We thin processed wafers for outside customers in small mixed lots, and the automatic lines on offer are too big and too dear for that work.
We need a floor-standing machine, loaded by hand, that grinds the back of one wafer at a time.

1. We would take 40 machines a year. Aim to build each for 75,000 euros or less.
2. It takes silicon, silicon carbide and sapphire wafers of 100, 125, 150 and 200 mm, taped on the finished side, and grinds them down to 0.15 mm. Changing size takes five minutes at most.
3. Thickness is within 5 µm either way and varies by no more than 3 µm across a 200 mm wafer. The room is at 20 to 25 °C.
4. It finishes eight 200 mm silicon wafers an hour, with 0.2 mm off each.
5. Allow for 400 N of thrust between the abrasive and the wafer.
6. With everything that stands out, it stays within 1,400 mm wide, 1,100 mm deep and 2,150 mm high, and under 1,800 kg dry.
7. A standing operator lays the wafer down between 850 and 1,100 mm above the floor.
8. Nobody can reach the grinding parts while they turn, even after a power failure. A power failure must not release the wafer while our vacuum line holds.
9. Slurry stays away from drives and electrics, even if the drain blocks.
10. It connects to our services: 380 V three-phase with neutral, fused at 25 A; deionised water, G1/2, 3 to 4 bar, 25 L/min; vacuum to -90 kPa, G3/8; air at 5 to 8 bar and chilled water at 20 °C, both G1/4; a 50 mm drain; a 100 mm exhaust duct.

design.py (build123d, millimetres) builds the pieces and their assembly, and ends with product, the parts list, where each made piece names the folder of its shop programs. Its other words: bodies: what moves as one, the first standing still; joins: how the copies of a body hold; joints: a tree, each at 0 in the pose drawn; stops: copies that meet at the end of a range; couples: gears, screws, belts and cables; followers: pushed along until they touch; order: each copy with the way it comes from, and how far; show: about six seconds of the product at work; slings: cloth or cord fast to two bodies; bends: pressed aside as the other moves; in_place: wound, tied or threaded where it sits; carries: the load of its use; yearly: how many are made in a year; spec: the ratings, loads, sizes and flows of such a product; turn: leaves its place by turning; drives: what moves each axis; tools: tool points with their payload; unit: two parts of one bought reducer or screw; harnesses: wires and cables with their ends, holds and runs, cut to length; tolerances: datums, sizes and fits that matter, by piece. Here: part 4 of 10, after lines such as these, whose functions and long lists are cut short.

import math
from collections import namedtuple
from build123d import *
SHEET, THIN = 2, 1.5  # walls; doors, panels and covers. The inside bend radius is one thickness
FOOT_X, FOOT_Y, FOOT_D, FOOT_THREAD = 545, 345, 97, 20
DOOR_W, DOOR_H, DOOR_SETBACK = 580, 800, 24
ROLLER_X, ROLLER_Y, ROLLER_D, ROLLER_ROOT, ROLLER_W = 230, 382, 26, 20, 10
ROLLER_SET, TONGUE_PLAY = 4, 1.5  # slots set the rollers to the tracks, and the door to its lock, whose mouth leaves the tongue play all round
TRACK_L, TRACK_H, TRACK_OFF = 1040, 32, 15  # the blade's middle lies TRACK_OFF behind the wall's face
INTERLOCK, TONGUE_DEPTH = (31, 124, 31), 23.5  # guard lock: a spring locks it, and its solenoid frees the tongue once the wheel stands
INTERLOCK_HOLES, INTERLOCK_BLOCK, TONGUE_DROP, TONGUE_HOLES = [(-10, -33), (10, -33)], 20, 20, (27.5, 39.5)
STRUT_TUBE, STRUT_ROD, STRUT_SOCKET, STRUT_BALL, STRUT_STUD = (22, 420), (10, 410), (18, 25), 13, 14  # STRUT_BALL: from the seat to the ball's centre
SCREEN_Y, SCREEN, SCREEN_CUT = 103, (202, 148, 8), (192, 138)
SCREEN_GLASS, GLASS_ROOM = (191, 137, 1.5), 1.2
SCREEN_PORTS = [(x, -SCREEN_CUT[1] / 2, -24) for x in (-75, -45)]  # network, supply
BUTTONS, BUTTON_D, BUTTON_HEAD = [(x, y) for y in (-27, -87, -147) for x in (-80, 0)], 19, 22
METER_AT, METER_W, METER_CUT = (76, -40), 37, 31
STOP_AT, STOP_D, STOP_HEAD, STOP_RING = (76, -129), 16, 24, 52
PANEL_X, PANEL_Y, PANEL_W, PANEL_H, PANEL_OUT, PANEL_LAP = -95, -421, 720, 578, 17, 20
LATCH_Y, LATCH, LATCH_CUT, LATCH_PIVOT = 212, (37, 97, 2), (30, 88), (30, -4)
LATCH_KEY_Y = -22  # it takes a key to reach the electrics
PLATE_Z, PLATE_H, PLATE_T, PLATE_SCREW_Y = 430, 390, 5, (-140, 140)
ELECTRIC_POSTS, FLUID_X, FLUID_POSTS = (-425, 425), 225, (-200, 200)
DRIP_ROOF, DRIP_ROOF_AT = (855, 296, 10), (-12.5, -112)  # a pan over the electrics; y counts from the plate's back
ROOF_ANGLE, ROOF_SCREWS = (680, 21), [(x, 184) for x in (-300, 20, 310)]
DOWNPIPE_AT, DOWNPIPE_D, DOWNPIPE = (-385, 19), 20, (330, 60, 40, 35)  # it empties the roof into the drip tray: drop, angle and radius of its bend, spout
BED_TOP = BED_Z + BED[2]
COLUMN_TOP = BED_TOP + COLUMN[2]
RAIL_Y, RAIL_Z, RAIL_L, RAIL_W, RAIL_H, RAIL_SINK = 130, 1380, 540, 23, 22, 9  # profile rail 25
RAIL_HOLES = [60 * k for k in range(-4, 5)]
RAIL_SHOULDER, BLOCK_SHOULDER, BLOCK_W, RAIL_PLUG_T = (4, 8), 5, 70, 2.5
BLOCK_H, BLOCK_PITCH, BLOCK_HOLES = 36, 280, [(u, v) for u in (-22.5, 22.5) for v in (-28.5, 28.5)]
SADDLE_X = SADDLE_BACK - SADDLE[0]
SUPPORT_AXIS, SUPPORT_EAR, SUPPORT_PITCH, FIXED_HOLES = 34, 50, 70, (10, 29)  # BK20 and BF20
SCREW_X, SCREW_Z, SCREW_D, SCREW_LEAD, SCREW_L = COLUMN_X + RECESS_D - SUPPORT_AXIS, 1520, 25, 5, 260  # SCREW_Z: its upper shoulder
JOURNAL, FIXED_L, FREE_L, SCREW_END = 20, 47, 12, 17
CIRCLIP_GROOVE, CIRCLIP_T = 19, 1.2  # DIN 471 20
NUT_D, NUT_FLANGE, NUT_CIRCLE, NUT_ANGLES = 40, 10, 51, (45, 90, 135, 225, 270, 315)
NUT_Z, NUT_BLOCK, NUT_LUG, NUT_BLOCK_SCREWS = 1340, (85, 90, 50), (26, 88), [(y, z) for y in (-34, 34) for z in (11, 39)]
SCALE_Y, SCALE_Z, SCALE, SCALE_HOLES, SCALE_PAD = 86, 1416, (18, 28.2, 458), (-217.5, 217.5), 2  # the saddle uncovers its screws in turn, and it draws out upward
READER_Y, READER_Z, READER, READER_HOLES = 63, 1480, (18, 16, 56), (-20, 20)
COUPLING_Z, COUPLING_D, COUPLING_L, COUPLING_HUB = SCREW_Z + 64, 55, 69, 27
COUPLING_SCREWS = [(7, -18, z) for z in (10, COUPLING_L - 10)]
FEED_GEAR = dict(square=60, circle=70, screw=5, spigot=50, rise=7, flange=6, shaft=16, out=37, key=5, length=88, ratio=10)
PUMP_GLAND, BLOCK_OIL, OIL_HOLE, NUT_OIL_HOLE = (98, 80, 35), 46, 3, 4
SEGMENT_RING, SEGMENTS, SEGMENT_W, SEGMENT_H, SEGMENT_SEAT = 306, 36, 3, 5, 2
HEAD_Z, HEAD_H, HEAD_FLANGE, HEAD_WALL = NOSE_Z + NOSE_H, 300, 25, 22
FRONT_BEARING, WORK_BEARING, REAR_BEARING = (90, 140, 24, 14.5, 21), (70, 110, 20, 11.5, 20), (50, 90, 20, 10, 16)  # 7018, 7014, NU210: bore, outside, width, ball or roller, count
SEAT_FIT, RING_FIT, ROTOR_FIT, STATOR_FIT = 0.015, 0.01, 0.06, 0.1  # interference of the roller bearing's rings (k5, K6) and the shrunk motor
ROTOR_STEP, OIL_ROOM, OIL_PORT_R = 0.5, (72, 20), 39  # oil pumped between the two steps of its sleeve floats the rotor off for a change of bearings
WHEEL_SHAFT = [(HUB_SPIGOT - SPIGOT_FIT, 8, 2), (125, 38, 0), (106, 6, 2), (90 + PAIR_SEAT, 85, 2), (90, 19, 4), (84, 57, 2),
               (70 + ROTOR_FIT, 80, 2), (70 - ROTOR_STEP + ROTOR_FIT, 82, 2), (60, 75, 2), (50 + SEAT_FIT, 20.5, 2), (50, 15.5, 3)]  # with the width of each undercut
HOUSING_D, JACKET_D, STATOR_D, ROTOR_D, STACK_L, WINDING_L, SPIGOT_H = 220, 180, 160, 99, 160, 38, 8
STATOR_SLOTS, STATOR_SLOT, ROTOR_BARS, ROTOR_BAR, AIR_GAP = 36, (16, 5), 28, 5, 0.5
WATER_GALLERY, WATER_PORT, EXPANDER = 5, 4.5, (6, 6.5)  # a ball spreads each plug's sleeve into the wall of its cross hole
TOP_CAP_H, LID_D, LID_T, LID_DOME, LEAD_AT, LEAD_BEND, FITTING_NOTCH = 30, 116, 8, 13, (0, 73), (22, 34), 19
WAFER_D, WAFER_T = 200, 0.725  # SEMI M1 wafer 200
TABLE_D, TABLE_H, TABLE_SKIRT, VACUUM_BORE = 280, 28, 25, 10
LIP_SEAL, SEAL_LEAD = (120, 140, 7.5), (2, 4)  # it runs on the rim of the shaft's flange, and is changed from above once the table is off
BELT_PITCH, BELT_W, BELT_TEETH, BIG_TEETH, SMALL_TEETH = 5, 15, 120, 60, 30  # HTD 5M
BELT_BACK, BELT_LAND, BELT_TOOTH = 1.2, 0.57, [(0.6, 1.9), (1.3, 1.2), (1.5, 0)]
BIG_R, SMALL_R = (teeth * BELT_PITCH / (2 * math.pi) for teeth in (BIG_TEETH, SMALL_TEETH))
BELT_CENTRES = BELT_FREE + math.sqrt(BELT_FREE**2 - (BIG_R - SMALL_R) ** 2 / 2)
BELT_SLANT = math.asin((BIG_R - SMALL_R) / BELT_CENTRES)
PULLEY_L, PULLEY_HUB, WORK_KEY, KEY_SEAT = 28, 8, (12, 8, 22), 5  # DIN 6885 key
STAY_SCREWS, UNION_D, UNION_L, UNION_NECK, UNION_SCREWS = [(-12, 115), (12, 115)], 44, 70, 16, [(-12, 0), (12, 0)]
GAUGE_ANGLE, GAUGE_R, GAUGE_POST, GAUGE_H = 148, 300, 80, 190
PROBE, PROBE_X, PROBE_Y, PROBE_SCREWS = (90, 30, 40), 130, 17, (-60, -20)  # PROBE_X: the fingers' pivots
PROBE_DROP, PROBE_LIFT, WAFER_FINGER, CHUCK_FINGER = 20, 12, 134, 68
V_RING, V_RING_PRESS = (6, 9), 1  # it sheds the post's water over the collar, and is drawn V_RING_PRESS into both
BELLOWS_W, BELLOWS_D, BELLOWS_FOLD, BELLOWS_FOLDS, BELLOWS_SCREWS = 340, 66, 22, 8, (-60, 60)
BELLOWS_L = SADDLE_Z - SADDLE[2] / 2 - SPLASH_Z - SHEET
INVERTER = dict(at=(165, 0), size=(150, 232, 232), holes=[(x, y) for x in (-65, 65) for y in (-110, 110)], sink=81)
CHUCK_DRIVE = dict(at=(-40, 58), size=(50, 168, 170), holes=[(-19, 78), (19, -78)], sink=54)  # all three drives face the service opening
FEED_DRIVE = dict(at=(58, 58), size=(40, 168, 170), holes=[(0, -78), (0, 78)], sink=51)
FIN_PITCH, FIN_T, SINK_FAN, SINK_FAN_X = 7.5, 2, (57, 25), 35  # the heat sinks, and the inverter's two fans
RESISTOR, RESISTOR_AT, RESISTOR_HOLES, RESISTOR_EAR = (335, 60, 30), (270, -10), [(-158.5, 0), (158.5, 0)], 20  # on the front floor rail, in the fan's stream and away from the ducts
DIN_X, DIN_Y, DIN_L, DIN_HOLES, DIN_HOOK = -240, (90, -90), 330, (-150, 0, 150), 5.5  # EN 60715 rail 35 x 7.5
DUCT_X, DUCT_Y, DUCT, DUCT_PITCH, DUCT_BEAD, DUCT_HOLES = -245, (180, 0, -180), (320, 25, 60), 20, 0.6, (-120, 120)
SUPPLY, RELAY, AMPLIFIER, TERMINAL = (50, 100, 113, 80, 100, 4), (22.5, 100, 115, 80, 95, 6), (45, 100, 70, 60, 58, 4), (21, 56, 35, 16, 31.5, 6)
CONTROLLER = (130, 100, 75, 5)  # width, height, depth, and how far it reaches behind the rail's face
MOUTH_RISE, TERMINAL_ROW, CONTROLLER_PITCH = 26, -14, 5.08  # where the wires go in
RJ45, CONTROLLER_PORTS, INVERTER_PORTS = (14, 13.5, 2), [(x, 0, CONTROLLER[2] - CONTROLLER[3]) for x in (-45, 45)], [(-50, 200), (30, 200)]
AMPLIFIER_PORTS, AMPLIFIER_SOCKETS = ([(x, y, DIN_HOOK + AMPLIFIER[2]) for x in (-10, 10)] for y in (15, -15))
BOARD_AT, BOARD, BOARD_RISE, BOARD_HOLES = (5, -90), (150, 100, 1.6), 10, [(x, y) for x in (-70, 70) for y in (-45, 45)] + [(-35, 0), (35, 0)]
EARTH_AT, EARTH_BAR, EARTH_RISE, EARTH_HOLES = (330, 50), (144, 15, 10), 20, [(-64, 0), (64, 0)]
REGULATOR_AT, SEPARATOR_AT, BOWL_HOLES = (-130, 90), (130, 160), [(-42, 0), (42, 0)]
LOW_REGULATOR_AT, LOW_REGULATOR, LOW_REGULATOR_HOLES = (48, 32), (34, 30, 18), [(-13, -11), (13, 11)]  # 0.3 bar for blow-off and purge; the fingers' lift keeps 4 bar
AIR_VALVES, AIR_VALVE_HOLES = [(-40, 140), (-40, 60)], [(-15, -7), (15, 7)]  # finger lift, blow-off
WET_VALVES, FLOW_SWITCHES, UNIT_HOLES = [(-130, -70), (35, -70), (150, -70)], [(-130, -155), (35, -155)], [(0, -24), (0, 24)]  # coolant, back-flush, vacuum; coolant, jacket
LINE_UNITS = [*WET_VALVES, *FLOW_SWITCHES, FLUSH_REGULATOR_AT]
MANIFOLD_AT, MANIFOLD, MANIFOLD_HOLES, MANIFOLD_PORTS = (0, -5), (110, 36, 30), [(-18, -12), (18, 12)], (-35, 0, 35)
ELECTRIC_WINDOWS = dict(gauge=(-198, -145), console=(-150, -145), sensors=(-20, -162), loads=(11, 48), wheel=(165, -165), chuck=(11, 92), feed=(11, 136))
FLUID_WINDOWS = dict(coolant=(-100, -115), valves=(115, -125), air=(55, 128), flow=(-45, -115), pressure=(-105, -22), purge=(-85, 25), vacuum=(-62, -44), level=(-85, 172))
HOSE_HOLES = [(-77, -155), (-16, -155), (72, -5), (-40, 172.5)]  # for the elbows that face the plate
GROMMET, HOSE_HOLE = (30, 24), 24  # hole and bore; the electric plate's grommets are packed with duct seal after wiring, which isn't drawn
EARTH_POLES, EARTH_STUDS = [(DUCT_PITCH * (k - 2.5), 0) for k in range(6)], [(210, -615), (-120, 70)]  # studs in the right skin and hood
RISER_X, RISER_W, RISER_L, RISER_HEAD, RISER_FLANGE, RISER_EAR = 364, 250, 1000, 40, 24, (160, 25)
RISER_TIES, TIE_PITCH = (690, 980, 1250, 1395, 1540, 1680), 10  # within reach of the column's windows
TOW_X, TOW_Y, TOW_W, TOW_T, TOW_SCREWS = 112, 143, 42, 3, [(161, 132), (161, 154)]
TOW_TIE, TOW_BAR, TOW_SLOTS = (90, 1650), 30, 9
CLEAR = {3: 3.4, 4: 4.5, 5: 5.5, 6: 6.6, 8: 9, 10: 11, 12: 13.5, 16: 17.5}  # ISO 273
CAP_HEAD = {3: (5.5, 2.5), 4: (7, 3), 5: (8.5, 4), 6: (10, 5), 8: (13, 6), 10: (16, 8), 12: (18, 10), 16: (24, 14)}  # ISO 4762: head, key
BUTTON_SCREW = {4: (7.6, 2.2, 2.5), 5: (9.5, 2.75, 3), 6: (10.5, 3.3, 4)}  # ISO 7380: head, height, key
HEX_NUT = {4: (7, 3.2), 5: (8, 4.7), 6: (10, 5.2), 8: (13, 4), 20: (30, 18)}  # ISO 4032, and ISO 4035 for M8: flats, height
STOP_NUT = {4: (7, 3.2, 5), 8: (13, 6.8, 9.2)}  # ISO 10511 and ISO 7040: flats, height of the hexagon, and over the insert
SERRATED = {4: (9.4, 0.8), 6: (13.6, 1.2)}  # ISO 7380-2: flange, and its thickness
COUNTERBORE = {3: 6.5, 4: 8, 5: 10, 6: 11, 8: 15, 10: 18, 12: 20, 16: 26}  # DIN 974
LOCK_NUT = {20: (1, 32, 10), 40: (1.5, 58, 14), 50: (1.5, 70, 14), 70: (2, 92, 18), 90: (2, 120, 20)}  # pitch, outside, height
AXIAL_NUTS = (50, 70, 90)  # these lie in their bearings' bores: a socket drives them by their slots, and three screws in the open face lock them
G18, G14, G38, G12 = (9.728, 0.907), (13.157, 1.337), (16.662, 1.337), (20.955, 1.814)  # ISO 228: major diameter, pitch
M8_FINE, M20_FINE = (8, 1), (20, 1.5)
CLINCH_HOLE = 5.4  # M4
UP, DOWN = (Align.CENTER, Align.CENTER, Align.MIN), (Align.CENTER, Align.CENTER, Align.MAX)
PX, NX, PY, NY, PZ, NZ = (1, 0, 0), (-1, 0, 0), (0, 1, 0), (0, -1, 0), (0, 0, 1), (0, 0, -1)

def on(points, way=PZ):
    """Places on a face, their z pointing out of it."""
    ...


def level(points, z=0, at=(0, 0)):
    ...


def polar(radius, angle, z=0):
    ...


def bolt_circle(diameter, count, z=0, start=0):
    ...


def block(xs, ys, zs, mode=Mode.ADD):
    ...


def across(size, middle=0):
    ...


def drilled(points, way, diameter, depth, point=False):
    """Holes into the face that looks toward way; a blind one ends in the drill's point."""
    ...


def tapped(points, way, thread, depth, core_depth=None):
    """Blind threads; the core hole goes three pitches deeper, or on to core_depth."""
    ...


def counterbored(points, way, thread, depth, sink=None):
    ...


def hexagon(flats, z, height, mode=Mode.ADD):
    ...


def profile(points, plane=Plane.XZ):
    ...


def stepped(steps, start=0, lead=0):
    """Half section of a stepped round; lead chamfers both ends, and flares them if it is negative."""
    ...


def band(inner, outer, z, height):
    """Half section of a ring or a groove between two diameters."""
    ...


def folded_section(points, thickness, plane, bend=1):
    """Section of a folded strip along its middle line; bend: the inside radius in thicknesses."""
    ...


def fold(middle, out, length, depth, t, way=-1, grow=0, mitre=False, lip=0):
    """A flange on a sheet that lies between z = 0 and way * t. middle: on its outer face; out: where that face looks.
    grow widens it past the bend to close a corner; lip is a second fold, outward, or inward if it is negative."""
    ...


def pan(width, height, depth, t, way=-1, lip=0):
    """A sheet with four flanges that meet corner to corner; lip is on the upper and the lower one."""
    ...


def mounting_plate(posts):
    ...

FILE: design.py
def make_electric_plate():
    with BuildPart() as plate:
        mounting_plate(ELECTRIC_POSTS)
        drilled([point for drive in (INVERTER, CHUCK_DRIVE, FEED_DRIVE) for point in level(drive["holes"], at=drive["at"])], PZ, 4, PLATE_T)
        drilled([(DIN_X + x, y, 0) for y in DIN_Y for x in DIN_HOLES] + [(DUCT_X + x, y, 0) for y in DUCT_Y for x in DUCT_HOLES], PZ, 4, PLATE_T)
        drilled(level(EARTH_HOLES, at=EARTH_AT), PZ, 5, PLATE_T)
        drilled(level(BOARD_HOLES, at=BOARD_AT), PZ, 3, PLATE_T)
        drilled(level(ROOF_SCREWS), PZ, 4, PLATE_T)
        drilled(level(ELECTRIC_WINDOWS.values()), PZ, GROMMET[0], PLATE_T)
    return plate.part


def make_drip_roof():
    with BuildPart() as roof:  # its corners are welded tight
        pan(*DRIP_ROOF, THIN, 1)
        drilled([Vector(DOWNPIPE_AT) - Vector(DRIP_ROOF_AT)], NZ, DOWNPIPE_D - 2 * THIN, THIN)
    return roof.part


def make_roof_angle():
    t, (length, leg) = THIN, ROOF_ANGLE
    with BuildPart() as angle:  # y = 0 is the plate's back, z = 0 the roof's underside
        extrude(folded_section([(leg, -t / 2), (t / 2, -t / 2), (t / 2, -leg)], t, Plane.YZ.offset(DRIP_ROOF_AT[0])), length / 2, both=True)
        drilled([(x, t, y - PLATE_H / 2 - t) for x, y in ROOF_SCREWS], PY, CLEAR[4], t)
    return angle.part


def make_downpipe():
    drop, angle, radius, spout = DOWNPIPE
    with BuildPart() as pipe:
        with BuildLine(Plane.YZ):
            Line((0, 0), (0, -drop))
            bend = CenterArc((radius, -drop), radius, 180, angle)
            Line(bend @ 1, bend @ 1 + (bend % 1) * spout)
        with BuildSketch():
            Circle(DOWNPIPE_D / 2)
            Circle(DOWNPIPE_D / 2 - THIN, mode=Mode.SUBTRACT)
        sweep()
    return pipe.part


def make_fluid_plate():
    with BuildPart() as plate:
        mounting_plate(FLUID_POSTS)
        for places, holes, thread in (((REGULATOR_AT, SEPARATOR_AT), BOWL_HOLES, 5), (LINE_UNITS, UNIT_HOLES, 5), (AIR_VALVES, AIR_VALVE_HOLES, 3), ([MANIFOLD_AT], MANIFOLD_HOLES, 4),
                                      ([LOW_REGULATOR_AT], LOW_REGULATOR_HOLES, 3)):
            drilled([point for at in places for point in level(holes, at=at)], PZ, thread, PLATE_T)
        drilled(level(FLUID_WINDOWS.values()), PZ, GROMMET[0], PLATE_T)
        drilled(level(HOSE_HOLES), PZ, HOSE_HOLE, PLATE_T)
    return plate.part


def make_manifold():
    length, _, high = MANIFOLD
    with BuildPart() as manifold:  # vacuum, air and water meet here and go on to the rotary joint
        Box(*MANIFOLD, align=UP)
        drilled([(length / 2, 0, high / 2 - 2)], PX, VACUUM_BORE, length - 12, point=True)
        tapped([(length / 2, 0, high / 2 - 2)], PX, G14, 9)
        tapped([(-length / 2, 0, high / 2 - 2)], NX, G18, 9, 14)  # for the pressure sensor
        tapped([(x, 0, high) for x in MANIFOLD_PORTS], PZ, G14, 9, high / 2 + 2)
        drilled(level(MANIFOLD_HOLES), NZ, CLEAR[4], high)
    return manifold.part


def make_earth_bar():
    with BuildPart() as bar:
        Box(*EARTH_BAR, align=UP)
        drilled(level(EARTH_HOLES), NZ, CLEAR[5], EARTH_BAR[2])
        drilled(level(EARTH_POLES), NZ, 5, EARTH_BAR[2])
    return bar.part


def make_interface_board():
    with BuildPart() as board:
        Box(*BOARD, align=UP)
        drilled(level(BOARD_HOLES), NZ, 3.2, BOARD[2])
    return board.part


def tie_slots(middle, count, t):
    with Locations(middle), GridLocations(TIE_PITCH, 1, count, 1):
        Box(4, 10, t, align=UP, mode=Mode.SUBTRACT)


def make_cable_riser():
    t, (ear, screw), top = SHEET, RISER_EAR, RISER_HEAD
    with BuildPart() as riser:  # it hangs by two ears on the column's top
        block(across(RISER_W - 4 * t), (-RISER_L, top), (0, t))
        block(across(2 * ear + 40), (2 * t, top), (0, t))
        for side in (-1, 1):
            fold((side * ear, 0), NY, 40, 40, t, 1)
            fold((side * RISER_W / 2, -RISER_L / 2 - 100), (side, 0, 0), RISER_L - 200, RISER_FLANGE, t, 1)
            drilled([(side * ear, 0, screw)], NY, CLEAR[6], t)
        for z in RISER_TIES:
            tie_slots((0, z - COLUMN_TOP), 27 if z > COLUMN_TOP else 23, t)
    return riser.part


def make_tow_arm():
    t, middle, rise = TOW_T, TOW_TIE[0], TOW_TIE[1] - HEAD_Z - HEAD_H
    with BuildPart() as arm:
        block(across(TOW_W, TOW_Y), (2 * t, rise + TOW_BAR / 2), (0, t))
        block(across(TIE_PITCH * (TOW_SLOTS + 1), middle), across(TOW_BAR, rise), (0, t))
        fold((TOW_Y, 0), NY, TOW_W, SADDLE_X - TOW_X - 2, t, 1)
        drilled([(y, 0, x - TOW_X) for x, y in TOW_SCREWS], NY, CLEAR[6], t)
        tie_slots((middle, rise), TOW_SLOTS, t)
    return arm.part


# ======== Bought: fasteners and seals

def make_cap_screw(thread, length):
    head, key = CAP_HEAD[thread]
    with BuildPart() as screw:
        revolve(stepped([(thread, length), (head, thread)], -length, lead=min(0.1 * thread, 0.6)), Axis.Z)
        hexagon(key, 0.45 * thread, thread, Mode.SUBTRACT)
    return screw.part


def make_button_screw(thread, length):
    head, high, key = BUTTON_SCREW[thread]
    with BuildPart() as screw:
        with BuildSketch(Plane.XZ):
            with BuildLine():
                Polyline((0.65 * key, high), (0, high), (0, -length), (thread / 2 - 0.5, -length), (thread / 2, 0.5 - length), (thread / 2, 0), (head / 2, 0), (head / 2, 0.15 * high))
                RadiusArc((0.65 * key, high), (head / 2, 0.15 * high), 0.6 * head)
            make_face()
        revolve(axis=Axis.Z)
        hexagon(key, 0.4 * high, high, Mode.SUBTRACT)
    return screw.part


def make_set_screw(thread, length):
    with BuildPart() as screw:
        revolve(stepped([(thread, length)], -length, lead=0.5), Axis.Z)
        hexagon(thread / 2, -2, 2, Mode.SUBTRACT)
    return screw.part


def make_expander():
    diameter, length = EXPANDER
    with BuildPart() as plug:  # as set: the ball lies under the rim, and the sleeve bites into its hole
        revolve(stepped([(diameter + 0.04, length)], -length, lead=0.2), Axis.Z)
        drilled([(0, 0, 0)], PZ, diameter - 2, 2)
        with Locations((0, 0, -2.8)):
            Sphere(2.4)
    return plug.part


def make_hex_bolt(thread, length):
    with BuildPart() as bolt:
        revolve(stepped([(thread, length + 1)], -length, lead=0.6), Axis.Z)
        hexagon(HEX_NUT[thread][0], 0, round(0.65 * thread))
    return bolt.part


def make_nut(thread):
    flats, high = HEX_NUT[thread]
    with BuildPart() as nut:
        hexagon(flats, 0, high)
        revolve(stepped([(1.2 * flats, high)], lead=0.11 * flats), Axis.Z, mode=Mode.INTERSECT)
        drilled([(0, 0, 0)], NZ, thread, high)
    return nut.part


def make_stop_nut(thread):
    flats, high, over_all = STOP_NUT[thread]
    with BuildPart() as nut:
        hexagon(flats, 0, high)
        revolve(stepped([(1.2 * flats, high)], lead=0.11 * flats), Axis.Z, mode=Mode.INTERSECT)
        with Locations((0, 0, high)):
            Cone(0.47 * flats, 0.4 * flats, over_all - high, align=UP)
        drilled([(0, 0, 0)], NZ, thread, over_all)
    return nut.part

def make_serrated_screw(thread, length):
    (flange, thick), (head, high, key) = SERRATED[thread], BUTTON_SCREW[thread]
    with BuildPart() as screw:  # the teeth under its flange aren't drawn
        with BuildSketch(Plane.XZ):
            with BuildLine():
                Polyline((0.65 * key, high), (0, high), (0, -length), (thread / 2, -length), (thread / 2, 0), (flange / 2, 0), (flange / 2, thick), (head / 2, thick))
                RadiusArc((0.65 * key, high), (head / 2, thick), 0.6 * head)
            make_face()
        revolve(axis=Axis.Z)
        hexagon(key, 0.4 * high, high, Mode.SUBTRACT)
    return screw.part


def make_washer(bore, outside, thick):
    with BuildPart() as washer:
        revolve(band(bore, outside, 0, thick), Axis.Z)
    return washer.part


def make_circlip():
    inner = CIRCLIP_GROOVE / 2
    with BuildPart() as clip:
        with BuildSketch():
            with Locations((0, 0.5)):
                Circle(inner + 2.1)
            Rectangle(11.6, inner + 4, align=(Align.CENTER, Align.MAX))
            Circle(inner + 4, mode=Mode.INTERSECT)
            Circle(inner, mode=Mode.SUBTRACT)
            Rectangle(3.6, JOURNAL, align=(Align.CENTER, Align.MAX), mode=Mode.SUBTRACT)
            with PolarLocations(inner + 2, 2, 251, 76):
                Circle(1, mode=Mode.SUBTRACT)
        extrude(amount=-CIRCLIP_T)
    return clip.part


def make_spring_pin(diameter, length):
    with BuildPart() as pin:
        revolve(stepped([(diameter, length)], lead=0.4), Axis.Z)
        drilled([(0, 0, 0)], NZ, 0.6 * diameter, length)
        block((0, diameter), across(0.5), (0, length), Mode.SUBTRACT)
    return pin.part


def make_clinch_nut():
    with BuildPart() as nut:
        revolve(stepped([(CLINCH_HOLE, 0.9), (7.9, 2)], -0.9), Axis.Z)
        drilled([(0, 0, 2)], PZ, 4, 3)
    return nut.part


def make_clinch_stud(length):
    with BuildPart() as stud:
        Cylinder(2.5, length, align=UP)
        chamfer(stud.edges().sort_by(Axis.Z)[-1], 0.6)
    return stud.part


def make_weld_stud(length, thread=4):
    with BuildPart() as stud:
        revolve(stepped([(thread + 1.5, 1), (thread, length - 1)]), Axis.Z)
    return stud.part


def make_dowel(diameter, length):
    with BuildPart() as dowel:
        revolve(stepped([(diameter, length)], lead=0.6), Axis.Z)
    return dowel.part


def make_grooved_pin(diameter, length):
    with BuildPart() as pin:
        revolve(stepped([(diameter, length)], lead=0.6), Axis.Z)
        with PolarLocations(diameter / 2, 3, 30):
            Box(0.6, 0.6, length, rotation=(0, 0, 45), align=UP, mode=Mode.SUBTRACT)
    return pin.part


def make_lock_nut(thread):
    _, outside, high = LOCK_NUT[thread]
    with BuildPart() as nut:
        revolve(stepped([(min(thread + 12, outside - 2), 1), (outside, high - 1)], lead=0.4), Axis.Z)
        drilled([(0, 0, 0)], NZ, thread, high)
        with PolarLocations(outside / 2, 4):
            Box(5, 6, high, align=UP, mode=Mode.SUBTRACT)
        if thread in AXIAL_NUTS:
            screws = bolt_circle((thread + outside) / 2, 3, high, 45)
            drilled(screws, PZ, 6, 0.5)
            with BuildSketch(*[Plane(screw) for screw in screws]):
                RegularPolygon(1.5, 6, major_radius=False)
            extrude(amount=-3.5, mode=Mode.SUBTRACT)
    return nut.part


def make_key():
    with BuildPart() as key:
        with BuildSketch(Plane.YZ):
            SlotOverall(WORK_KEY[2], WORK_KEY[0], rotation=90)
        extrude(amount=WORK_KEY[1])
    return key.part


def make_standoff():
    with BuildPart() as standoff:
        hexagon(5.5, 0, BOARD_RISE)
        Cylinder(1.5, 6, align=DOWN)
        drilled([(0, 0, BOARD_RISE)], PZ, 3, 6)
    return standoff.part


def make_o_ring(bore, cord):
    with BuildPart() as ring:
        Torus((bore + cord) / 2, cord / 2)
    return ring.part


def make_lip_seal():
    bore, outside, high = LIP_SEAL[0] / 2, LIP_SEAL[1] / 2, LIP_SEAL[2]
    with BuildPart() as seal:
        revolve(profile([(bore + 2, 0), (outside, 0), (outside, high), (outside - 2, high), (outside - 2, 2), (bore + 3.5, 2), (bore + 3, high - 1), (bore, high - 3)]), Axis.Z)
    return seal.part


def make_v_ring():
    wide, high = V_RING
    bore, rim = GAUGE_POST / 2 - V_RING_PRESS, GAUGE_POST / 2 + wide
    with BuildPart() as ring:
        revolve(profile([(bore, 3.5), (rim - 2.5, -V_RING_PRESS), (rim, -V_RING_PRESS), (rim - 3.5, 3.5), (rim, 3.5), (rim, high), (bore, high)]), Axis.Z)
    return ring.part


def make_seal_strip(section, length):
    with BuildPart() as seal:
        extrude(profile(section, Plane.YZ), length / 2, both=True)
    return seal.part


def make_buffer(diameter, height, thread, stud):
    with BuildPart() as buffer:
        revolve(stepped([(thread, stud), (diameter, height)], -stud, lead=0.5), Axis.Z)
    return buffer.part


def make_levelling_foot():
    rim = FOOT_D / 2
    with BuildPart() as foot:
        with BuildSketch(Plane.XZ):
            with BuildLine():
                Polyline((14, 21), (14, 26), (FOOT_THREAD / 2, 26), (FOOT_THREAD / 2, 175), (0, 175), (0, 0), (rim, 0), (rim, 8))
                RadiusArc((14, 21), (rim, 8), 70)
            make_face()
        revolve(axis=Axis.Z)
        hexagon(27, 26, 24)
    return foot.part


# ======== Bought: bearings, guides and drives

def make_outer_ring(bearing):
    bore, outside, width, ball, _ = bearing
    mean = (bore + outside) / 4
    with BuildPart() as ring:
        with BuildSketch(Plane.XZ):  # the high shoulder is at its back, on z = 0
            Polygon((mean + 0.2 * ball, 0), (outside / 2, 0), (outside / 2, width), (mean + 0.47 * ball, width), (mean + 0.47 * ball, width / 2), (mean + 0.2 * ball, width / 2), align=None)
            with Locations((mean, width / 2)):
                Circle(ball / 2 + 0.05, mode=Mode.SUBTRACT)
        revolve(axis=Axis.Z)
    return ring.part


def make_inner_ring(bearing):
    bore, outside, width, ball, count = bearing
    mean = (bore + outside) / 4
    with BuildPart() as ring:
        revolve(band(bore, 2 * mean - 0.6 * ball, 0, width), Axis.Z)
        with Locations((0, 0, width / 2)), PolarLocations(mean, count, 180 / count):
            Sphere(ball / 2)
        revolve(band(2 * mean - 0.2 * ball, 2 * mean + 0.2 * ball, (width - ball) / 2 - 2, ball + 4), Axis.Z)  # cage
    return ring.part


def make_roller_outer_ring():
    bore, outside, width, roller, _ = REAR_BEARING
    with BuildPart() as ring:
        revolve(band((bore + outside) / 2 + 0.6 * roller, outside, 0, width), Axis.Z)
        revolve(band(bore, (bore + outside) / 2 + roller + 0.1, 3, width - 6), Axis.Z, mode=Mode.SUBTRACT)
    return ring.part


def make_roller_inner_ring():
    bore, outside, width, roller, count = REAR_BEARING
    with BuildPart() as ring:
        revolve(band(bore, (bore + outside) / 2 - roller + 0.6, 0, width), Axis.Z)
        with Locations((0, 0, width / 2)), PolarLocations((bore + outside) / 4, count):
            Cylinder(roller / 2, width - 9)
    return ring.part


def rail_section(play):
    side, waist = RAIL_W / 2 + play, 8.3 + play
    half = [(side, -play), (side, 10), (waist, 12.8), (waist, 15), (side, 17.6), (side, RAIL_H - 1 + play), (side - 1, RAIL_H + play)]
    return profile(half + [(-y, z) for y, z in half[::-1]], Plane.YZ)


def make_rail():
    with BuildPart() as rail:
        extrude(rail_section(0), RAIL_L / 2, both=True)
        counterbored([(x, 0, RAIL_H) for x in RAIL_HOLES], PZ, 6, RAIL_H, RAIL_SINK)
    return rail.part


def make_rail_block():
    with BuildPart() as carriage:
        block(across(78.6), across(47), (5.5, BLOCK_H))
        block(across(78.6), across(BLOCK_W), (BLOCK_H - 14, BLOCK_H))
        block(across(104.6), across(45.6), (5.5, BLOCK_H - 1.5))  # end caps with wipers
        with Locations((BLOCK_OIL, 0, BLOCK_H)):
            Cylinder(5.5, 2, align=DOWN)  # oil inlet
        drilled([(BLOCK_OIL, 0, BLOCK_H)], PZ, OIL_HOLE, BLOCK_H - RAIL_H)
        extrude(rail_section(0.1), 60, both=True, mode=Mode.SUBTRACT)
        drilled(level(BLOCK_HOLES, BLOCK_H), PZ, 8, 14)
    return carriage.part


def make_ball_screw():
    with BuildPart() as screw:
        revolve(stepped([(JOURNAL, FREE_L + 4), (SCREW_D, SCREW_L), (JOURNAL, FIXED_L + 15), (SCREW_END, 25)], -SCREW_L - FREE_L - 4, lead=0.5), Axis.Z)
        revolve(band(CIRCLIP_GROOVE, JOURNAL, -SCREW_L - FREE_L, -CIRCLIP_T - 0.1), Axis.Z, mode=Mode.SUBTRACT)
    return screw.part


def make_ball_nut():
    with BuildPart() as nut:
        revolve(stepped([(62, NUT_FLANGE), (NUT_D - 0.02, 41)], -NUT_FLANGE, lead=0.8), Axis.Z)
        drilled([(-NUT_D / 2, 0, NUT_BLOCK[2] / 2)], NX, OIL_HOLE, NUT_D / 2)
        Box(48, 70, 120, mode=Mode.INTERSECT)
        drilled([(0, 0, -NUT_FLANGE)], NZ, SCREW_D, 51)
        drilled([polar(NUT_CIRCLE / 2, angle) for angle in NUT_ANGLES], PZ, CLEAR[6], NUT_FLANGE)
    return nut.part


def support_block(span, bore, holes):
    block(across(88), (-SUPPORT_AXIS, SUPPORT_EAR - SUPPORT_AXIS), span)
    block(across(52), (-SUPPORT_AXIS, 60 - SUPPORT_AXIS), span)
    Cylinder(bore / 2, 120, mode=Mode.SUBTRACT)
    drilled([(x, -SUPPORT_AXIS, -z) for x in across(SUPPORT_PITCH) for z in holes], NY, CLEAR[8], SUPPORT_EAR)


def make_fixed_support():
    with BuildPart() as support:
        block(across(50), across(50), (-45, -37))
        support_block((-37, -2), 31.1, FIXED_HOLES)
    return support.part


def make_free_support():
    with BuildPart() as support:
        support_block(across(26), 42.06, [0])
    return support.part


def make_free_bearing():
    with BuildPart() as bearing:
        revolve(stepped([(42, FREE_L)], -FREE_L / 2, lead=0.4), Axis.Z)
        with Locations(*[(0, 0, z) for z in across(FREE_L)]):  # shields
            Torus((42 + JOURNAL) / 4, 0.08 * (42 - JOURNAL), mode=Mode.SUBTRACT)
        Cylinder(JOURNAL / 2, FREE_L, mode=Mode.SUBTRACT)
    return bearing.part


def clamp_slit(span, seat, thread):
    """A hub's slit toward -y, and the hole of the screw across it, whose head bears at seat."""
    x, y, z = seat
    block(across(1.5), (-50, 0), span, Mode.SUBTRACT)
    drilled([(x + 50, y, z)], PX, COUNTERBORE[thread], 50)
    drilled([seat], PX, CLEAR[thread], x)
    drilled([seat], PX, thread, 50)


def make_coupling():
    with BuildPart() as coupling:
        revolve(stepped([(COUPLING_D, COUPLING_HUB), *[(40, 1.5), (52, 3)] * 3, (40, 1.5), (COUPLING_D, COUPLING_HUB)], lead=1), Axis.Z)
        revolve(stepped([(SCREW_END, COUPLING_HUB), (36, COUPLING_L - 2 * COUPLING_HUB), (FEED_GEAR["shaft"], COUPLING_HUB)]), Axis.Z, mode=Mode.SUBTRACT)
        block(across(FEED_GEAR["key"]), (0, FEED_GEAR["shaft"] / 2 + 2.3), (COUPLING_L - COUPLING_HUB, COUPLING_L), Mode.SUBTRACT)
        for seat in COUPLING_SCREWS:
            clamp_slit(across(20, seat[2]), seat, 6)
    return coupling.part


def servo_outlets(motor):
    """Where the potted leads for power and encoder leave."""
    return [(0, 0.65 * motor["square"], z) for z in (-0.45 * motor["length"], 0.4 * motor["square"] - motor["length"])]


def make_servo_case(motor):
    square, length, cover = motor["square"], motor["length"], 0.3 * (motor["square"] - 4)
    with BuildPart() as case:
        Box(square, square, length - cover, align=DOWN)
        chamfer(case.edges().filter_by(Axis.Z), 0.06 * square)
        Box(square - 4, square - 4, length, align=DOWN)
        drilled(bolt_circle(motor["circle"] + 4, 4, -motor["flange"], 45), PZ, 3.4 * motor["screw"], length)
        drilled(bolt_circle(motor["circle"], 4, start=45), PZ, CLEAR[motor["screw"]], length)
        Cylinder(motor["spigot"] / 2, 3, align=UP)
        with Locations(*on(servo_outlets(motor), PY)):
            Box(15, 15, 0.3 * square, align=DOWN)
        drilled([(0, 0, 3)], PZ, motor["shaft"] + 0.1, 0.8 * length)
    return case.part


def make_servo_shaft(motor):
    out, key = motor["out"], motor["key"]
    with BuildPart() as shaft:
        revolve(stepped([(motor["shaft"], out + 0.75 * motor["length"])], -0.75 * motor["length"], lead=0.5), Axis.Z)
        block(across(key), (0, motor["shaft"] / 2 + 0.4 * key), across(0.6 * out, 0.58 * out))
        drilled([(0, 0, out)], PZ, motor["screw"], 2 * motor["screw"])
    return shaft.part


def make_gearbox_case(gear, motor):
    square, length = gear["square"], gear["length"]
    with BuildPart() as case:
        Box(square, square, gear["flange"], align=DOWN)
        block(across(square), across(square), (-length, 20 - length))
        chamfer(case.edges().filter_by(Axis.Z), 0.05 * square)
        revolve(stepped([(gear["circle"] - 2 * CLEAR[gear["screw"]], length), (gear["spigot"] - 0.02, gear["rise"])], -length), Axis.Z)
        revolve(stepped([(motor["spigot"], 7), (motor["shaft"] + 22.4, motor["out"] - 4), (gear["shaft"] + 0.1, length)], -length), Axis.Z, mode=Mode.SUBTRACT)
        drilled(bolt_circle(gear["circle"], 4, start=45), PZ, CLEAR[gear["screw"]], gear["flange"])
        drilled(bolt_circle(motor["circle"], 4, -length, 45), NZ, motor["screw"], 12)
        drilled([(square / 2, motor["clamp"][1], motor["clamp"][2] - length)], PX, 8, square / 2)  # way to the clamp screw
    return case.part


def make_gearbox_shaft(gear, motor):
    inside = gear["length"] - motor["out"] - 2.3
    with BuildPart() as shaft:
        revolve(stepped([(gear["shaft"], inside + gear["out"])], -inside, lead=0.5), Axis.Z)
        block((0, gear["shaft"] / 2 + 2), across(gear["key"]), (gear["rise"] + 6, gear["out"] - 3))
    return shaft.part


def make_gearbox_hub(motor):
    bore, top = motor["shaft"], motor["out"] + 2
    with BuildPart() as hub:
        revolve(band(bore, bore + 22, 8, top - 8), Axis.Z)
        block(across(motor["key"]), (0, bore / 2 + 0.5 * motor["key"]), (0, top), Mode.SUBTRACT)
        clamp_slit((0, 24), motor["clamp"], 4)
    return hub.part


def make_pulley(teeth, bore, key, hub, set_screw=0):
    radius = teeth * BELT_PITCH / (2 * math.pi) - BELT_LAND
    with BuildPart() as pulley:
        with BuildSketch(Plane.XY.offset(PULLEY_HUB + 1.5)):
            Circle(radius)
            with PolarLocations(radius, teeth):
                SlotOverall(4.4, 3.2, mode=Mode.SUBTRACT)
        extrude(amount=BELT_W + 2)
        revolve(stepped([(hub, PULLEY_HUB), (2 * radius + 5, 1.5), (hub, BELT_W + 2), (2 * radius + 5, 1.5)]), Axis.Z)
        drilled([(0, 0, 0)], NZ, bore, PULLEY_L)
        block((0, bore / 2 + 3.3), across(key), (0, PULLEY_L), Mode.SUBTRACT)
        if set_screw:
            drilled([(0, hub / 2, PULLEY_HUB / 2)], PY, set_screw, hub / 2)
    return pulley.part


def belt_point(s, h):
    """The point s along the belt, clockwise from where it leaves the big pulley, and h outside its pitch line."""
    run, wrap = BELT_CENTRES * math.cos(BELT_SLANT), SMALL_R * (math.pi - 2 * BELT_SLANT)
    if s < run:
        centre, radius, angle, ahead = 0, BIG_R, math.pi / 2 - BELT_SLANT, s
    elif s < 2 * run + wrap:
        centre, radius, angle, ahead = BELT_CENTRES, SMALL_R, math.pi / 2 - BELT_SLANT - min(s - run, wrap) / SMALL_R, max(s - run - wrap, 0)
    else:
        centre, radius, angle, ahead = 0, BIG_R, BELT_SLANT - math.pi / 2 - (s - 2 * run - wrap) / BIG_R, 0
    return (centre + (radius + h) * math.cos(angle) + ahead * math.sin(angle), (radius + h) * math.sin(angle) - ahead * math.cos(angle))


def make_belt():
    half_wrap = BIG_R * (math.pi / 2 + BELT_SLANT)
    tooth = [(-u, depth) for u, depth in BELT_TOOTH[::-1]] + BELT_TOOTH
    inside = [belt_point((k * BELT_PITCH + u - half_wrap) % (BELT_TEETH * BELT_PITCH), -BELT_LAND - depth) for k in range(BELT_TEETH) for u, depth in tooth]
    (x0, y0), (x1, y1) = belt_point(0, BELT_BACK), belt_point(BELT_CENTRES * math.cos(BELT_SLANT), BELT_BACK)
    with BuildPart() as belt:
        with BuildLine() as back:
            Line((x0, y0), (x1, y1))
            ThreePointArc((x1, y1), (BELT_CENTRES + SMALL_R + BELT_BACK, 0), (x1, -y1))
            Line((x1, -y1), (x0, -y0))
            ThreePointArc((x0, -y0), (-BIG_R - BELT_BACK, 0), (x0, y0))
        extrude(Face(back.wire(), [Wire.make_polygon(inside)]), BELT_W / 2, both=True)
    return belt.part


def stator_slots():
    with BuildSketch() as slots:
        with PolarLocations(ROTOR_D / 2 + AIR_GAP + 2 + STATOR_SLOT[0] / 2, STATOR_SLOTS):
            Rectangle(*STATOR_SLOT)
    return slots.sketch


def make_stator():
    with BuildPart() as stator:
        revolve(band(ROTOR_D + 2 * AIR_GAP, STATOR_D + STATOR_FIT, 0, STACK_L), Axis.Z)
        extrude(stator_slots(), STACK_L, mode=Mode.SUBTRACT)
    return stator.part


def make_winding():
    with BuildPart() as winding:
        for z in (-WINDING_L, STACK_L):
            revolve(stepped([(STATOR_D - 10, WINDING_L)], z, lead=5), Axis.Z)
            drilled([(0, 0, z)], NZ, ROTOR_D + 4, WINDING_L)
        extrude(stator_slots(), STACK_L)
        with Locations((*LEAD_AT, STACK_L + WINDING_L / 2)):
            Cylinder(5, 80, align=UP)  # sleeved leads of the phases and the thermistor
    return winding.part


def rotor_bars():
    with BuildSketch() as bars:
        with PolarLocations((ROTOR_D - ROTOR_BAR) / 2 - 1, ROTOR_BARS):
            Circle(ROTOR_BAR / 2)
    return bars.sketch


def make_rotor():
    bore, (room, long), half = WHEEL_SHAFT[6][0] - ROTOR_FIT, OIL_ROOM, STACK_L / 2
    with BuildPart() as rotor:  # laminations and steel sleeve as one
        Cylinder(ROTOR_D / 2, STACK_L, align=UP)
        revolve(stepped([(bore, half - long / 2), (room, long), (bore - ROTOR_STEP, half - long / 2)]), Axis.Z, mode=Mode.SUBTRACT)
        tapped(bolt_circle(2 * OIL_PORT_R, 2, STACK_L), PZ, 4, 8, half)
        drilled([(OIL_PORT_R, 0, half + 2)], PX, 2, 2 * OIL_PORT_R)
        extrude(rotor_bars(), STACK_L, mode=Mode.SUBTRACT)
    return rotor.part


def make_rotor_cage():
    with BuildPart() as cage:
        extrude(rotor_bars(), STACK_L)
        for z, high in ((0, -14), (STACK_L, 14)):
            revolve(band(ROTOR_D - 2 * ROTOR_BAR - 3, ROTOR_D - 1, z, high), Axis.Z)
    return cage.part


def make_speed_sensor():
    with BuildPart() as sensor:
        revolve(stepped([(M8_FINE[0], 30), (6, 5)], lead=0.4), Axis.Z)
    return sensor.part


def make_segment():
    with BuildPart() as segment:
        revolve(band(SEGMENT_RING - SEGMENT_W, SEGMENT_RING + SEGMENT_W, 0, SEGMENT_H + SEGMENT_SEAT), Axis.Z, 0.8 * 360 / SEGMENTS)
    return segment.part


def make_scale():
    with BuildPart() as housing:
        block((-SCALE[0], 0), across(SCALE[1]), across(SCALE[2]))
        chamfer(housing.edges().filter_by(Axis.Z).group_by(Axis.X)[0], 2)
        block(across(3, -SCALE[0] / 2), (-SCALE[1], -7), across(SCALE[2] - 110), Mode.SUBTRACT)
        drilled([(0, 0, z) for z in SCALE_HOLES], PX, CLEAR[4], SCALE[0])
    return housing.part


def make_scale_reader():
    with BuildPart() as reader:
        block((-READER[0], 0), across(READER[1]), across(READER[2]))
        block(across(2.4, -READER[0] / 2), (0, 14), across(22))
        drilled([(0, 0, z) for z in READER_HOLES], PX, 4, READER[0])
    return reader.part


def make_limit_sensor():
    with BuildPart() as sensor:
        block((-8, 0), across(12), across(22))
        counterbored([(-8, 0, 0)], NX, 3, 8)
    return sensor.part


def pleats(inset):
    half, step = BELLOWS_W / 2, (BELLOWS_L - 2 * SHEET) / (2 * BELLOWS_FOLDS)
    dents = [(inset + (BELLOWS_FOLD - THIN) * (k % 2), SHEET + k * step) for k in range(2 * BELLOWS_FOLDS + 1)]
    with BuildPart() as stack:
        extrude(profile([(half - dent, z) for dent, z in dents] + [(dent - half, z) for dent, z in dents[::-1]], Plane.YZ), BELLOWS_D, dir=PX)
        extrude(profile([*dents, (BELLOWS_D, dents[-1][1]), (BELLOWS_D, SHEET)]), BELLOWS_W, both=True, mode=Mode.INTERSECT)
    return stack.part


def make_bellows():
    outside, inside = pleats(0), pleats(THIN)
    with BuildPart() as bellows:
        add(outside)
        add(inside, mode=Mode.SUBTRACT)
        block((-18, BELLOWS_D), across(BELLOWS_W), (0, SHEET))
        block((-SHEET, BELLOWS_D), across(BELLOWS_W), (BELLOWS_L - SHEET, BELLOWS_L))
        block((-SHEET, 0), across(160), (BELLOWS_L, BELLOWS_L + 18))
        block((BELLOWS_FOLD + 1, BELLOWS_D), across(BELLOWS_W - 2 * BELLOWS_FOLD - 2), (0, BELLOWS_L), Mode.SUBTRACT)
        drilled([(-10, y, 0) for y in BELLOWS_SCREWS], NZ, CLEAR[5], SHEET)
        drilled([(0, y, BELLOWS_L + 10) for y in BELLOWS_SCREWS], PX, CLEAR[5], SHEET)
    return bellows.part


def make_joint_body():
    with BuildPart() as body:
        revolve(stepped([(UNION_D, UNION_L)], lead=1), Axis.Z)
        revolve(stepped([(VACUUM_BORE, 20), (20.1, UNION_L - 34)], 14), Axis.Z, mode=Mode.SUBTRACT)
        block((UNION_D / 2 - 3, UNION_D), across(UNION_D), (8, 34), Mode.SUBTRACT)
        drilled([(UNION_D / 2 - 3, 0, 21)], PX, G14[0], 10)
        drilled([(UNION_D / 2, 0, 21)], PX, 8, UNION_D / 2)
        drilled(level(UNION_SCREWS), NZ, 5, 10)
    return body.part


def make_joint_rotor():
    with BuildPart() as rotor:
        revolve(stepped([(20, UNION_NECK + UNION_L - 34), (G38[0], 12)], 34 - UNION_L - UNION_NECK), Axis.Z)
        hexagon(24, -10, 10)
        Cylinder(VACUUM_BORE / 2, 2 * UNION_L, mode=Mode.SUBTRACT)
    return rotor.part


def make_gauge_head():
    length, wide, high = PROBE
    with BuildPart() as head:
        block((10 - length, 10), across(wide), (PROBE_DROP - high, PROBE_DROP))
        fillet(head.edges().filter_by(Axis.X), 3)
        block((-8, 10), across(8.2), across(16), Mode.SUBTRACT)
        Cylinder(2.03, 20, rotation=(90, 0, 0), mode=Mode.SUBTRACT)
        drilled([(x, 0, PROBE_DROP) for x in PROBE_SCREWS], PZ, 5, 9)
    return head.part


def make_gauge_finger(reach, touch):
    drop = BED_TOP + GAUGE_H - PROBE_DROP - touch
    with BuildPart() as finger:
        Cylinder(6, 8, rotation=(90, 0, 0))
        Cylinder(2, 19.8, rotation=(90, 0, 0))
        block((0, reach + 4), across(6), across(5))
        with Locations((reach, 0, 1.5 - drop)):
            Sphere(1.5)
            Cylinder(1.4, drop + 4, align=UP)
    return finger.part


def make_wafer():
    with BuildPart() as wafer:
        with BuildSketch():
            Circle(WAFER_D / 2)
            with Locations((0, -WAFER_D / 2)):
                RegularPolygon(1, 4, mode=Mode.SUBTRACT)
        extrude(amount=WAFER_T)
    return wafer.part


# ======== Bought: door and panel hardware

def barbs(width, panel):
    """The two catches of a unit that snaps into a cut-out."""
    for side in (-1, 1):
        edge = side * (width / 2 - 0.5)
        extrude(profile([(edge, -panel), (edge + side * 1.1, -panel), (edge, -panel - 8)]), 5, both=True)


def make_roller_axle():
    low = DOOR_SETBACK - TRACK_OFF - ROLLER_W / 2 - 0.1
    with BuildPart() as axle:
        revolve(stepped([(6, 9), (12, low), (8, ROLLER_W + 0.2), (12, 1.5)], -9), Axis.Z)
    return axle.part


def make_roller():
    cheek = (ROLLER_W - SHEET - 0.4) / 2
    with BuildPart() as roller:
        revolve(stepped([(ROLLER_D, cheek), (ROLLER_ROOT, ROLLER_W - 2 * cheek), (ROLLER_D, cheek)], -ROLLER_W / 2, lead=0.5), Axis.Z)
        Cylinder(4.03, ROLLER_W, mode=Mode.SUBTRACT)
    return roller.part


def make_interlock():
    wide, long, deep = INTERLOCK
    with BuildPart() as switch:
        block(across(wide), (-long, 0), (0, deep))
        fillet(switch.edges().filter_by(Axis.Z), 2)
        thin, broad = 3 + 2 * TONGUE_PLAY, 16 + 2 * TONGUE_PLAY  # it takes the tongue from the side or from the end
        block((wide / 2 - TONGUE_DEPTH, wide), across(thin, -TONGUE_DROP), across(broad, deep / 2), Mode.SUBTRACT)
        block(across(broad), (-TONGUE_DEPTH, 0), across(thin, deep / 2), Mode.SUBTRACT)
        drilled(level(INTERLOCK_HOLES), NZ, 4.3, deep)
        drilled([(0, -long, deep / 2)], NY, M20_FINE[0], 10)
    return switch.part


def make_interlock_tongue():
    with BuildPart() as tongue:
        block((-6, TONGUE_HOLES[1] + 6), across(3, -TONGUE_DROP), across(16, INTERLOCK[2] / 2))
        drilled([(x, 1.5 - TONGUE_DROP, INTERLOCK[2] / 2) for x in TONGUE_HOLES], PY, 4.3, 3)
    return tongue.part


def ball_end(way, size):
    """A gas spring's tube or rod, on its socket and ball stud M8."""
    socket, shank = STRUT_SOCKET
    revolve(stepped([(8, STRUT_BALL + STRUT_STUD)], -STRUT_BALL, lead=0.6), Axis.Z)
    hexagon(13, -3, 3)
    with Locations(*on([(0, 0, -STRUT_BALL)], way)):
        Sphere(socket / 2)
        Cylinder(6, shank, align=UP)
        with Locations((0, 0, shank)):
            Cylinder(size[0] / 2, size[1], align=UP)


def make_gas_spring_tube():
    with BuildPart() as tube:
        ball_end(NY, STRUT_TUBE)
        drilled([(0, -STRUT_SOCKET[1] - STRUT_TUBE[1], -STRUT_BALL)], NY, STRUT_ROD[0] + 0.1, STRUT_ROD[1])
    return tube.part


def make_gas_spring_rod():
    with BuildPart() as rod:
        ball_end(PY, STRUT_ROD)
    return rod.part


def ball_out(plunger):
    """How far the seated ball stands out of its plunger."""
    return plunger.gap + (plunger.ball - math.sqrt(plunger.ball**2 - plunger.hole**2)) / 2


def make_detent_body(plunger):
    thread, length, ball, *_ = plunger
    with BuildPart() as body:
        revolve(stepped([(thread, length)], -length, lead=0.06 * thread), Axis.Z)
        drilled([(0, 0, 0)], PZ, ball + 0.1, ball)
        block(across(0.16 * thread), across(thread), (-length, 0.2 * thread - length), Mode.SUBTRACT)
    return body.part


def make_detent_ball(plunger):
    with BuildPart() as ball:
        with Locations((0, 0, ball_out(plunger) - plunger.ball / 2)):
            Sphere(plunger.ball / 2)
    return ball.part


def make_latch_case():
    with BuildPart() as case:
        Box(*LATCH, align=UP)
        fillet(case.edges().filter_by(Axis.Z), 3)
        Box(LATCH_CUT[0] - 0.1, LATCH_CUT[1] - 0.1, 12, align=DOWN)
        barbs(LATCH_CUT[0], THIN)
        block(across(22.4), (-40, 41), (-2, LATCH[2]), Mode.SUBTRACT)
        block(across(22.4), (10, 41), (-12, 0), Mode.SUBTRACT)
    return case.part


def make_latch_lever():
    y, z = LATCH_PIVOT
    grip = -PANEL_OUT - SHEET  # the pawl bears on the inside of the skin
    with BuildPart() as lever:
        block(across(22), (-39.5, y), (-2, LATCH[2]))
        with Locations((0, y, z)):
            Cylinder(LATCH[2] - z, 22, rotation=(0, 90, 0))
        block(across(14), across(4, y), (grip - 4, z))
        block(across(14), (y, PANEL_H / 2 - PANEL_LAP - LATCH_Y + 7), (grip - 4, grip))
        with Locations((0, LATCH_KEY_Y, LATCH[2])):  # lock barrel
            Cylinder(6, 8, align=DOWN)
            Box(1.6, 7, 6, align=DOWN, mode=Mode.SUBTRACT)
    return lever.part


# ======== Bought: controls and electrics

def network_sockets(points, way):
    with Locations(*[Plane(point, PX, way) for point in points]):
        Box(*RJ45, align=DOWN, mode=Mode.SUBTRACT)


def make_screen():
    with BuildPart() as screen:
        Box(*SCREEN, align=UP)
        fillet(screen.edges().filter_by(Axis.Z), 2)
        Box(SCREEN_CUT[0] - 0.2, SCREEN_CUT[1] - 0.2, 36, align=DOWN)
        barbs(SCREEN_CUT[0], SHEET)
        network_sockets(SCREEN_PORTS, NY)
        block(across(SCREEN_GLASS[0] + 2 * GLASS_ROOM), across(SCREEN_GLASS[1] + 2 * GLASS_ROOM), (SCREEN[2] - SCREEN_GLASS[2], SCREEN[2]), Mode.SUBTRACT)
    return screen.part


def make_screen_glass():
    with BuildPart() as glass:
        Box(*SCREEN_GLASS, align=DOWN)
    return glass.part


def make_button_body():
    with BuildPart() as body:
        revolve(stepped([(BUTTON_D - 2, 14), (BUTTON_D, 16), (BUTTON_HEAD, 2)], -30, lead=0.8), Axis.Z)
        drilled([(0, 0, 2)], PZ, 14.6, 7.5)
        with Locations((0, 0, -30)), GridLocations(9.5, 1, 2, 1):
            Box(0.5, 2.8, 7, align=DOWN)
    return body.part


def make_button_cap():
    with BuildPart() as cap:
        revolve(stepped([(14.5, 2.8)], -0.5, lead=0.2), Axis.Z)
    return cap.part


def make_panel_nut(thread, flats, high):
    with BuildPart() as nut:
        hexagon(flats, -high, high)
        drilled([(0, 0, 0)], PZ, thread, high)
    return nut.part


def make_stop_body():
    with BuildPart() as body:
        revolve(stepped([(STOP_D - 1, 16), (STOP_D, 12), (20, 3)], -28), Axis.Z)
        drilled([(0, 0, 3)], PZ, 10.1, 14)
        with Locations((0, 0, -28)), GridLocations(8, 6, 2, 2):
            Box(0.5, 2.8, 6, align=DOWN)
    return body.part


def make_stop_head():
    with BuildPart() as head:
        revolve(stepped([(10, 14), (STOP_HEAD, 7)], -7), Axis.Z)
        fillet(head.edges().sort_by(Axis.Z)[-1], 4)
    return head.part


def make_vacuum_display():
    with BuildPart() as display:
        Box(METER_W, METER_W, 3, align=UP)
        fillet(display.edges().filter_by(Axis.Z), 1.5)
        Box(METER_CUT - 0.1, METER_CUT - 0.1, 25, align=DOWN)
        barbs(METER_CUT, SHEET)
        block(across(27), (-2, 13), (2.5, 3), Mode.SUBTRACT)
    return display.part


def drive_socket(drive, column, row):
    wide, high, deep = drive["size"]
    return (0.225 * wide * column, (0.2 * row - 0.08) * high, deep - 2)


def make_drive(drive):
    (wide, high, deep), sink = drive["size"], drive["sink"]
    with BuildPart() as unit:
        Box(wide, high, 3, align=UP)
        Box(wide, high - 25, deep - 2, align=UP)
        fillet(unit.edges().filter_by(Axis.Y).group_by(Axis.Z)[-1], 4)
        with Locations((0, 0, 5)), GridLocations(FIN_PITCH, 1, int(wide / FIN_PITCH) - 1, 1):
            Box(FIN_PITCH - FIN_T, high, sink - 9, align=UP, mode=Mode.SUBTRACT)  # air ways between the fins
        block(across(0.7 * wide), across(0.12 * high, 0.32 * high), (deep - 2, deep))  # display
        with Locations(*[drive_socket(drive, column, row) for column in (-1, 1) for row in (-1, 0, 1)]):
            Box(15.5, 21, 4, mode=Mode.SUBTRACT)
        drilled(level(drive["holes"]), NZ, 5, 3)
    return unit.part


def axial_fans(points, way, bore, depth):
    """Ducts into the face that looks toward way, each with its hub on four struts and seven blades."""
    drilled(points, way, bore, depth)
    with Locations(*on(points, way)):
        Cylinder(bore / 4, depth, align=DOWN)
        with PolarLocations(0.36 * bore, 4, 45):
            Box(0.3 * bore, 4, 3, align=DOWN)
        with Locations((0, 0, -depth / 2)), PolarLocations(bore / 3, 7), Locations(Rot(40, 0, 0)):
            Box(bore / 4, bore / 4, 1.5)


def make_inverter():
    (wide, high, _), sink = INVERTER["size"], INVERTER["sink"]
    body, edge = make_drive(INVERTER), (high - 25) / 2
    with BuildPart() as inverter:
        add(body)
        network_sockets([(x, -edge, z) for x, z in INVERTER_PORTS], NY)
        block(across(wide), (-edge, SINK_FAN[1] - edge), (0, sink))
        block(across(wide - 8), across(10, SINK_FAN[1] + 5 - edge), (5, sink - 4), Mode.SUBTRACT)  # the air spreads to all fins
        axial_fans([(x, -edge, sink / 2) for x in (-SINK_FAN_X, SINK_FAN_X)], NY, *SINK_FAN)
    return inverter.part


def make_brake_resistor():
    length, wide, high = RESISTOR
    with BuildPart() as resistor:
        Box(length - 2 * RESISTOR_EAR, wide, high, align=UP)
        chamfer(resistor.edges().filter_by(Axis.X).group_by(Axis.Z)[-1], 6)
        with Locations((0, 0, high)), GridLocations(1, 6, 1, 7):
            Box(length, 3, 4, mode=Mode.SUBTRACT)  # flutes
        Box(length, wide - 10, 2, align=UP)
        drilled(level(RESISTOR_HOLES), NZ, CLEAR[5], 2)
    return resistor.part


def make_din_rail():
    half = [(13.5, 0), (13.5, 6.5), (17.5, 6.5), (17.5, 7.5), (12.5, 7.5), (12.5, 1)]
    with BuildPart() as rail:
        extrude(profile(half + [(-y, z) for y, z in half[::-1]], Plane.YZ), DIN_L / 2, both=True)
        drilled([(x, 0, 0) for x in DIN_HOLES], NZ, CLEAR[4], 1)
    return rail.part


def make_rail_device(wide, high, deep, nose, shoulder, poles):
    with BuildPart() as device:  # deep and shoulder count from the rail's face
        Box(wide, high, DIN_HOOK + shoulder, align=UP)
        Box(wide, nose, DIN_HOOK + deep, align=UP)
        block(across(wide), across(32), (0, DIN_HOOK), Mode.SUBTRACT)
        block(across(wide), across(35.2), (DIN_HOOK - 1.2, DIN_HOOK), Mode.SUBTRACT)
        with Locations((0, 0, DIN_HOOK + MOUTH_RISE)), GridLocations(wide / poles, high, poles, 2):
            Box(wide / poles / 2, 16, 8, mode=Mode.SUBTRACT)  # terminal mouths
    return device.part


def make_terminal():
    wide, *_, shoulder, poles = TERMINAL
    body = make_rail_device(*TERMINAL)
    with BuildPart() as terminal:  # the machine's cables go in from the front
        add(body)
        with Locations((0, TERMINAL_ROW, DIN_HOOK + shoulder)), GridLocations(wide / poles, 1, poles, 1):
            Cylinder(1.5, 16, mode=Mode.SUBTRACT)
    return terminal.part


def make_amplifier():
    body = make_rail_device(*AMPLIFIER)
    with BuildPart() as amplifier:
        add(body)
        network_sockets(AMPLIFIER_PORTS, PZ)
        drilled(AMPLIFIER_SOCKETS, PZ, 8, 7)
    return amplifier.part


def make_controller():
    wide, high, deep, behind = CONTROLLER
    with BuildPart() as controller:  # z = 0 is the rail's face
        block(across(wide), across(high), (-behind, 0.7 * deep - behind))
        block(across(wide), across(high / 2), (-behind, deep - behind))
        block(across(wide), across(35.4), (-1.3, 0), Mode.SUBTRACT)
        block(across(wide), across(31), (-behind, 0), Mode.SUBTRACT)
        with Locations((0, 0, 0.7 * deep - behind)), GridLocations(CONTROLLER_PITCH, 0.8 * high, 21, 2):
            Cylinder(1.8, 6, mode=Mode.SUBTRACT)  # terminal screws
        with Locations((0, 0, MOUTH_RISE)), GridLocations(CONTROLLER_PITCH, high, 21, 2):
            Box(3, 12, 3, mode=Mode.SUBTRACT)  # wire entries
        network_sockets(CONTROLLER_PORTS, PZ)
    return controller.part
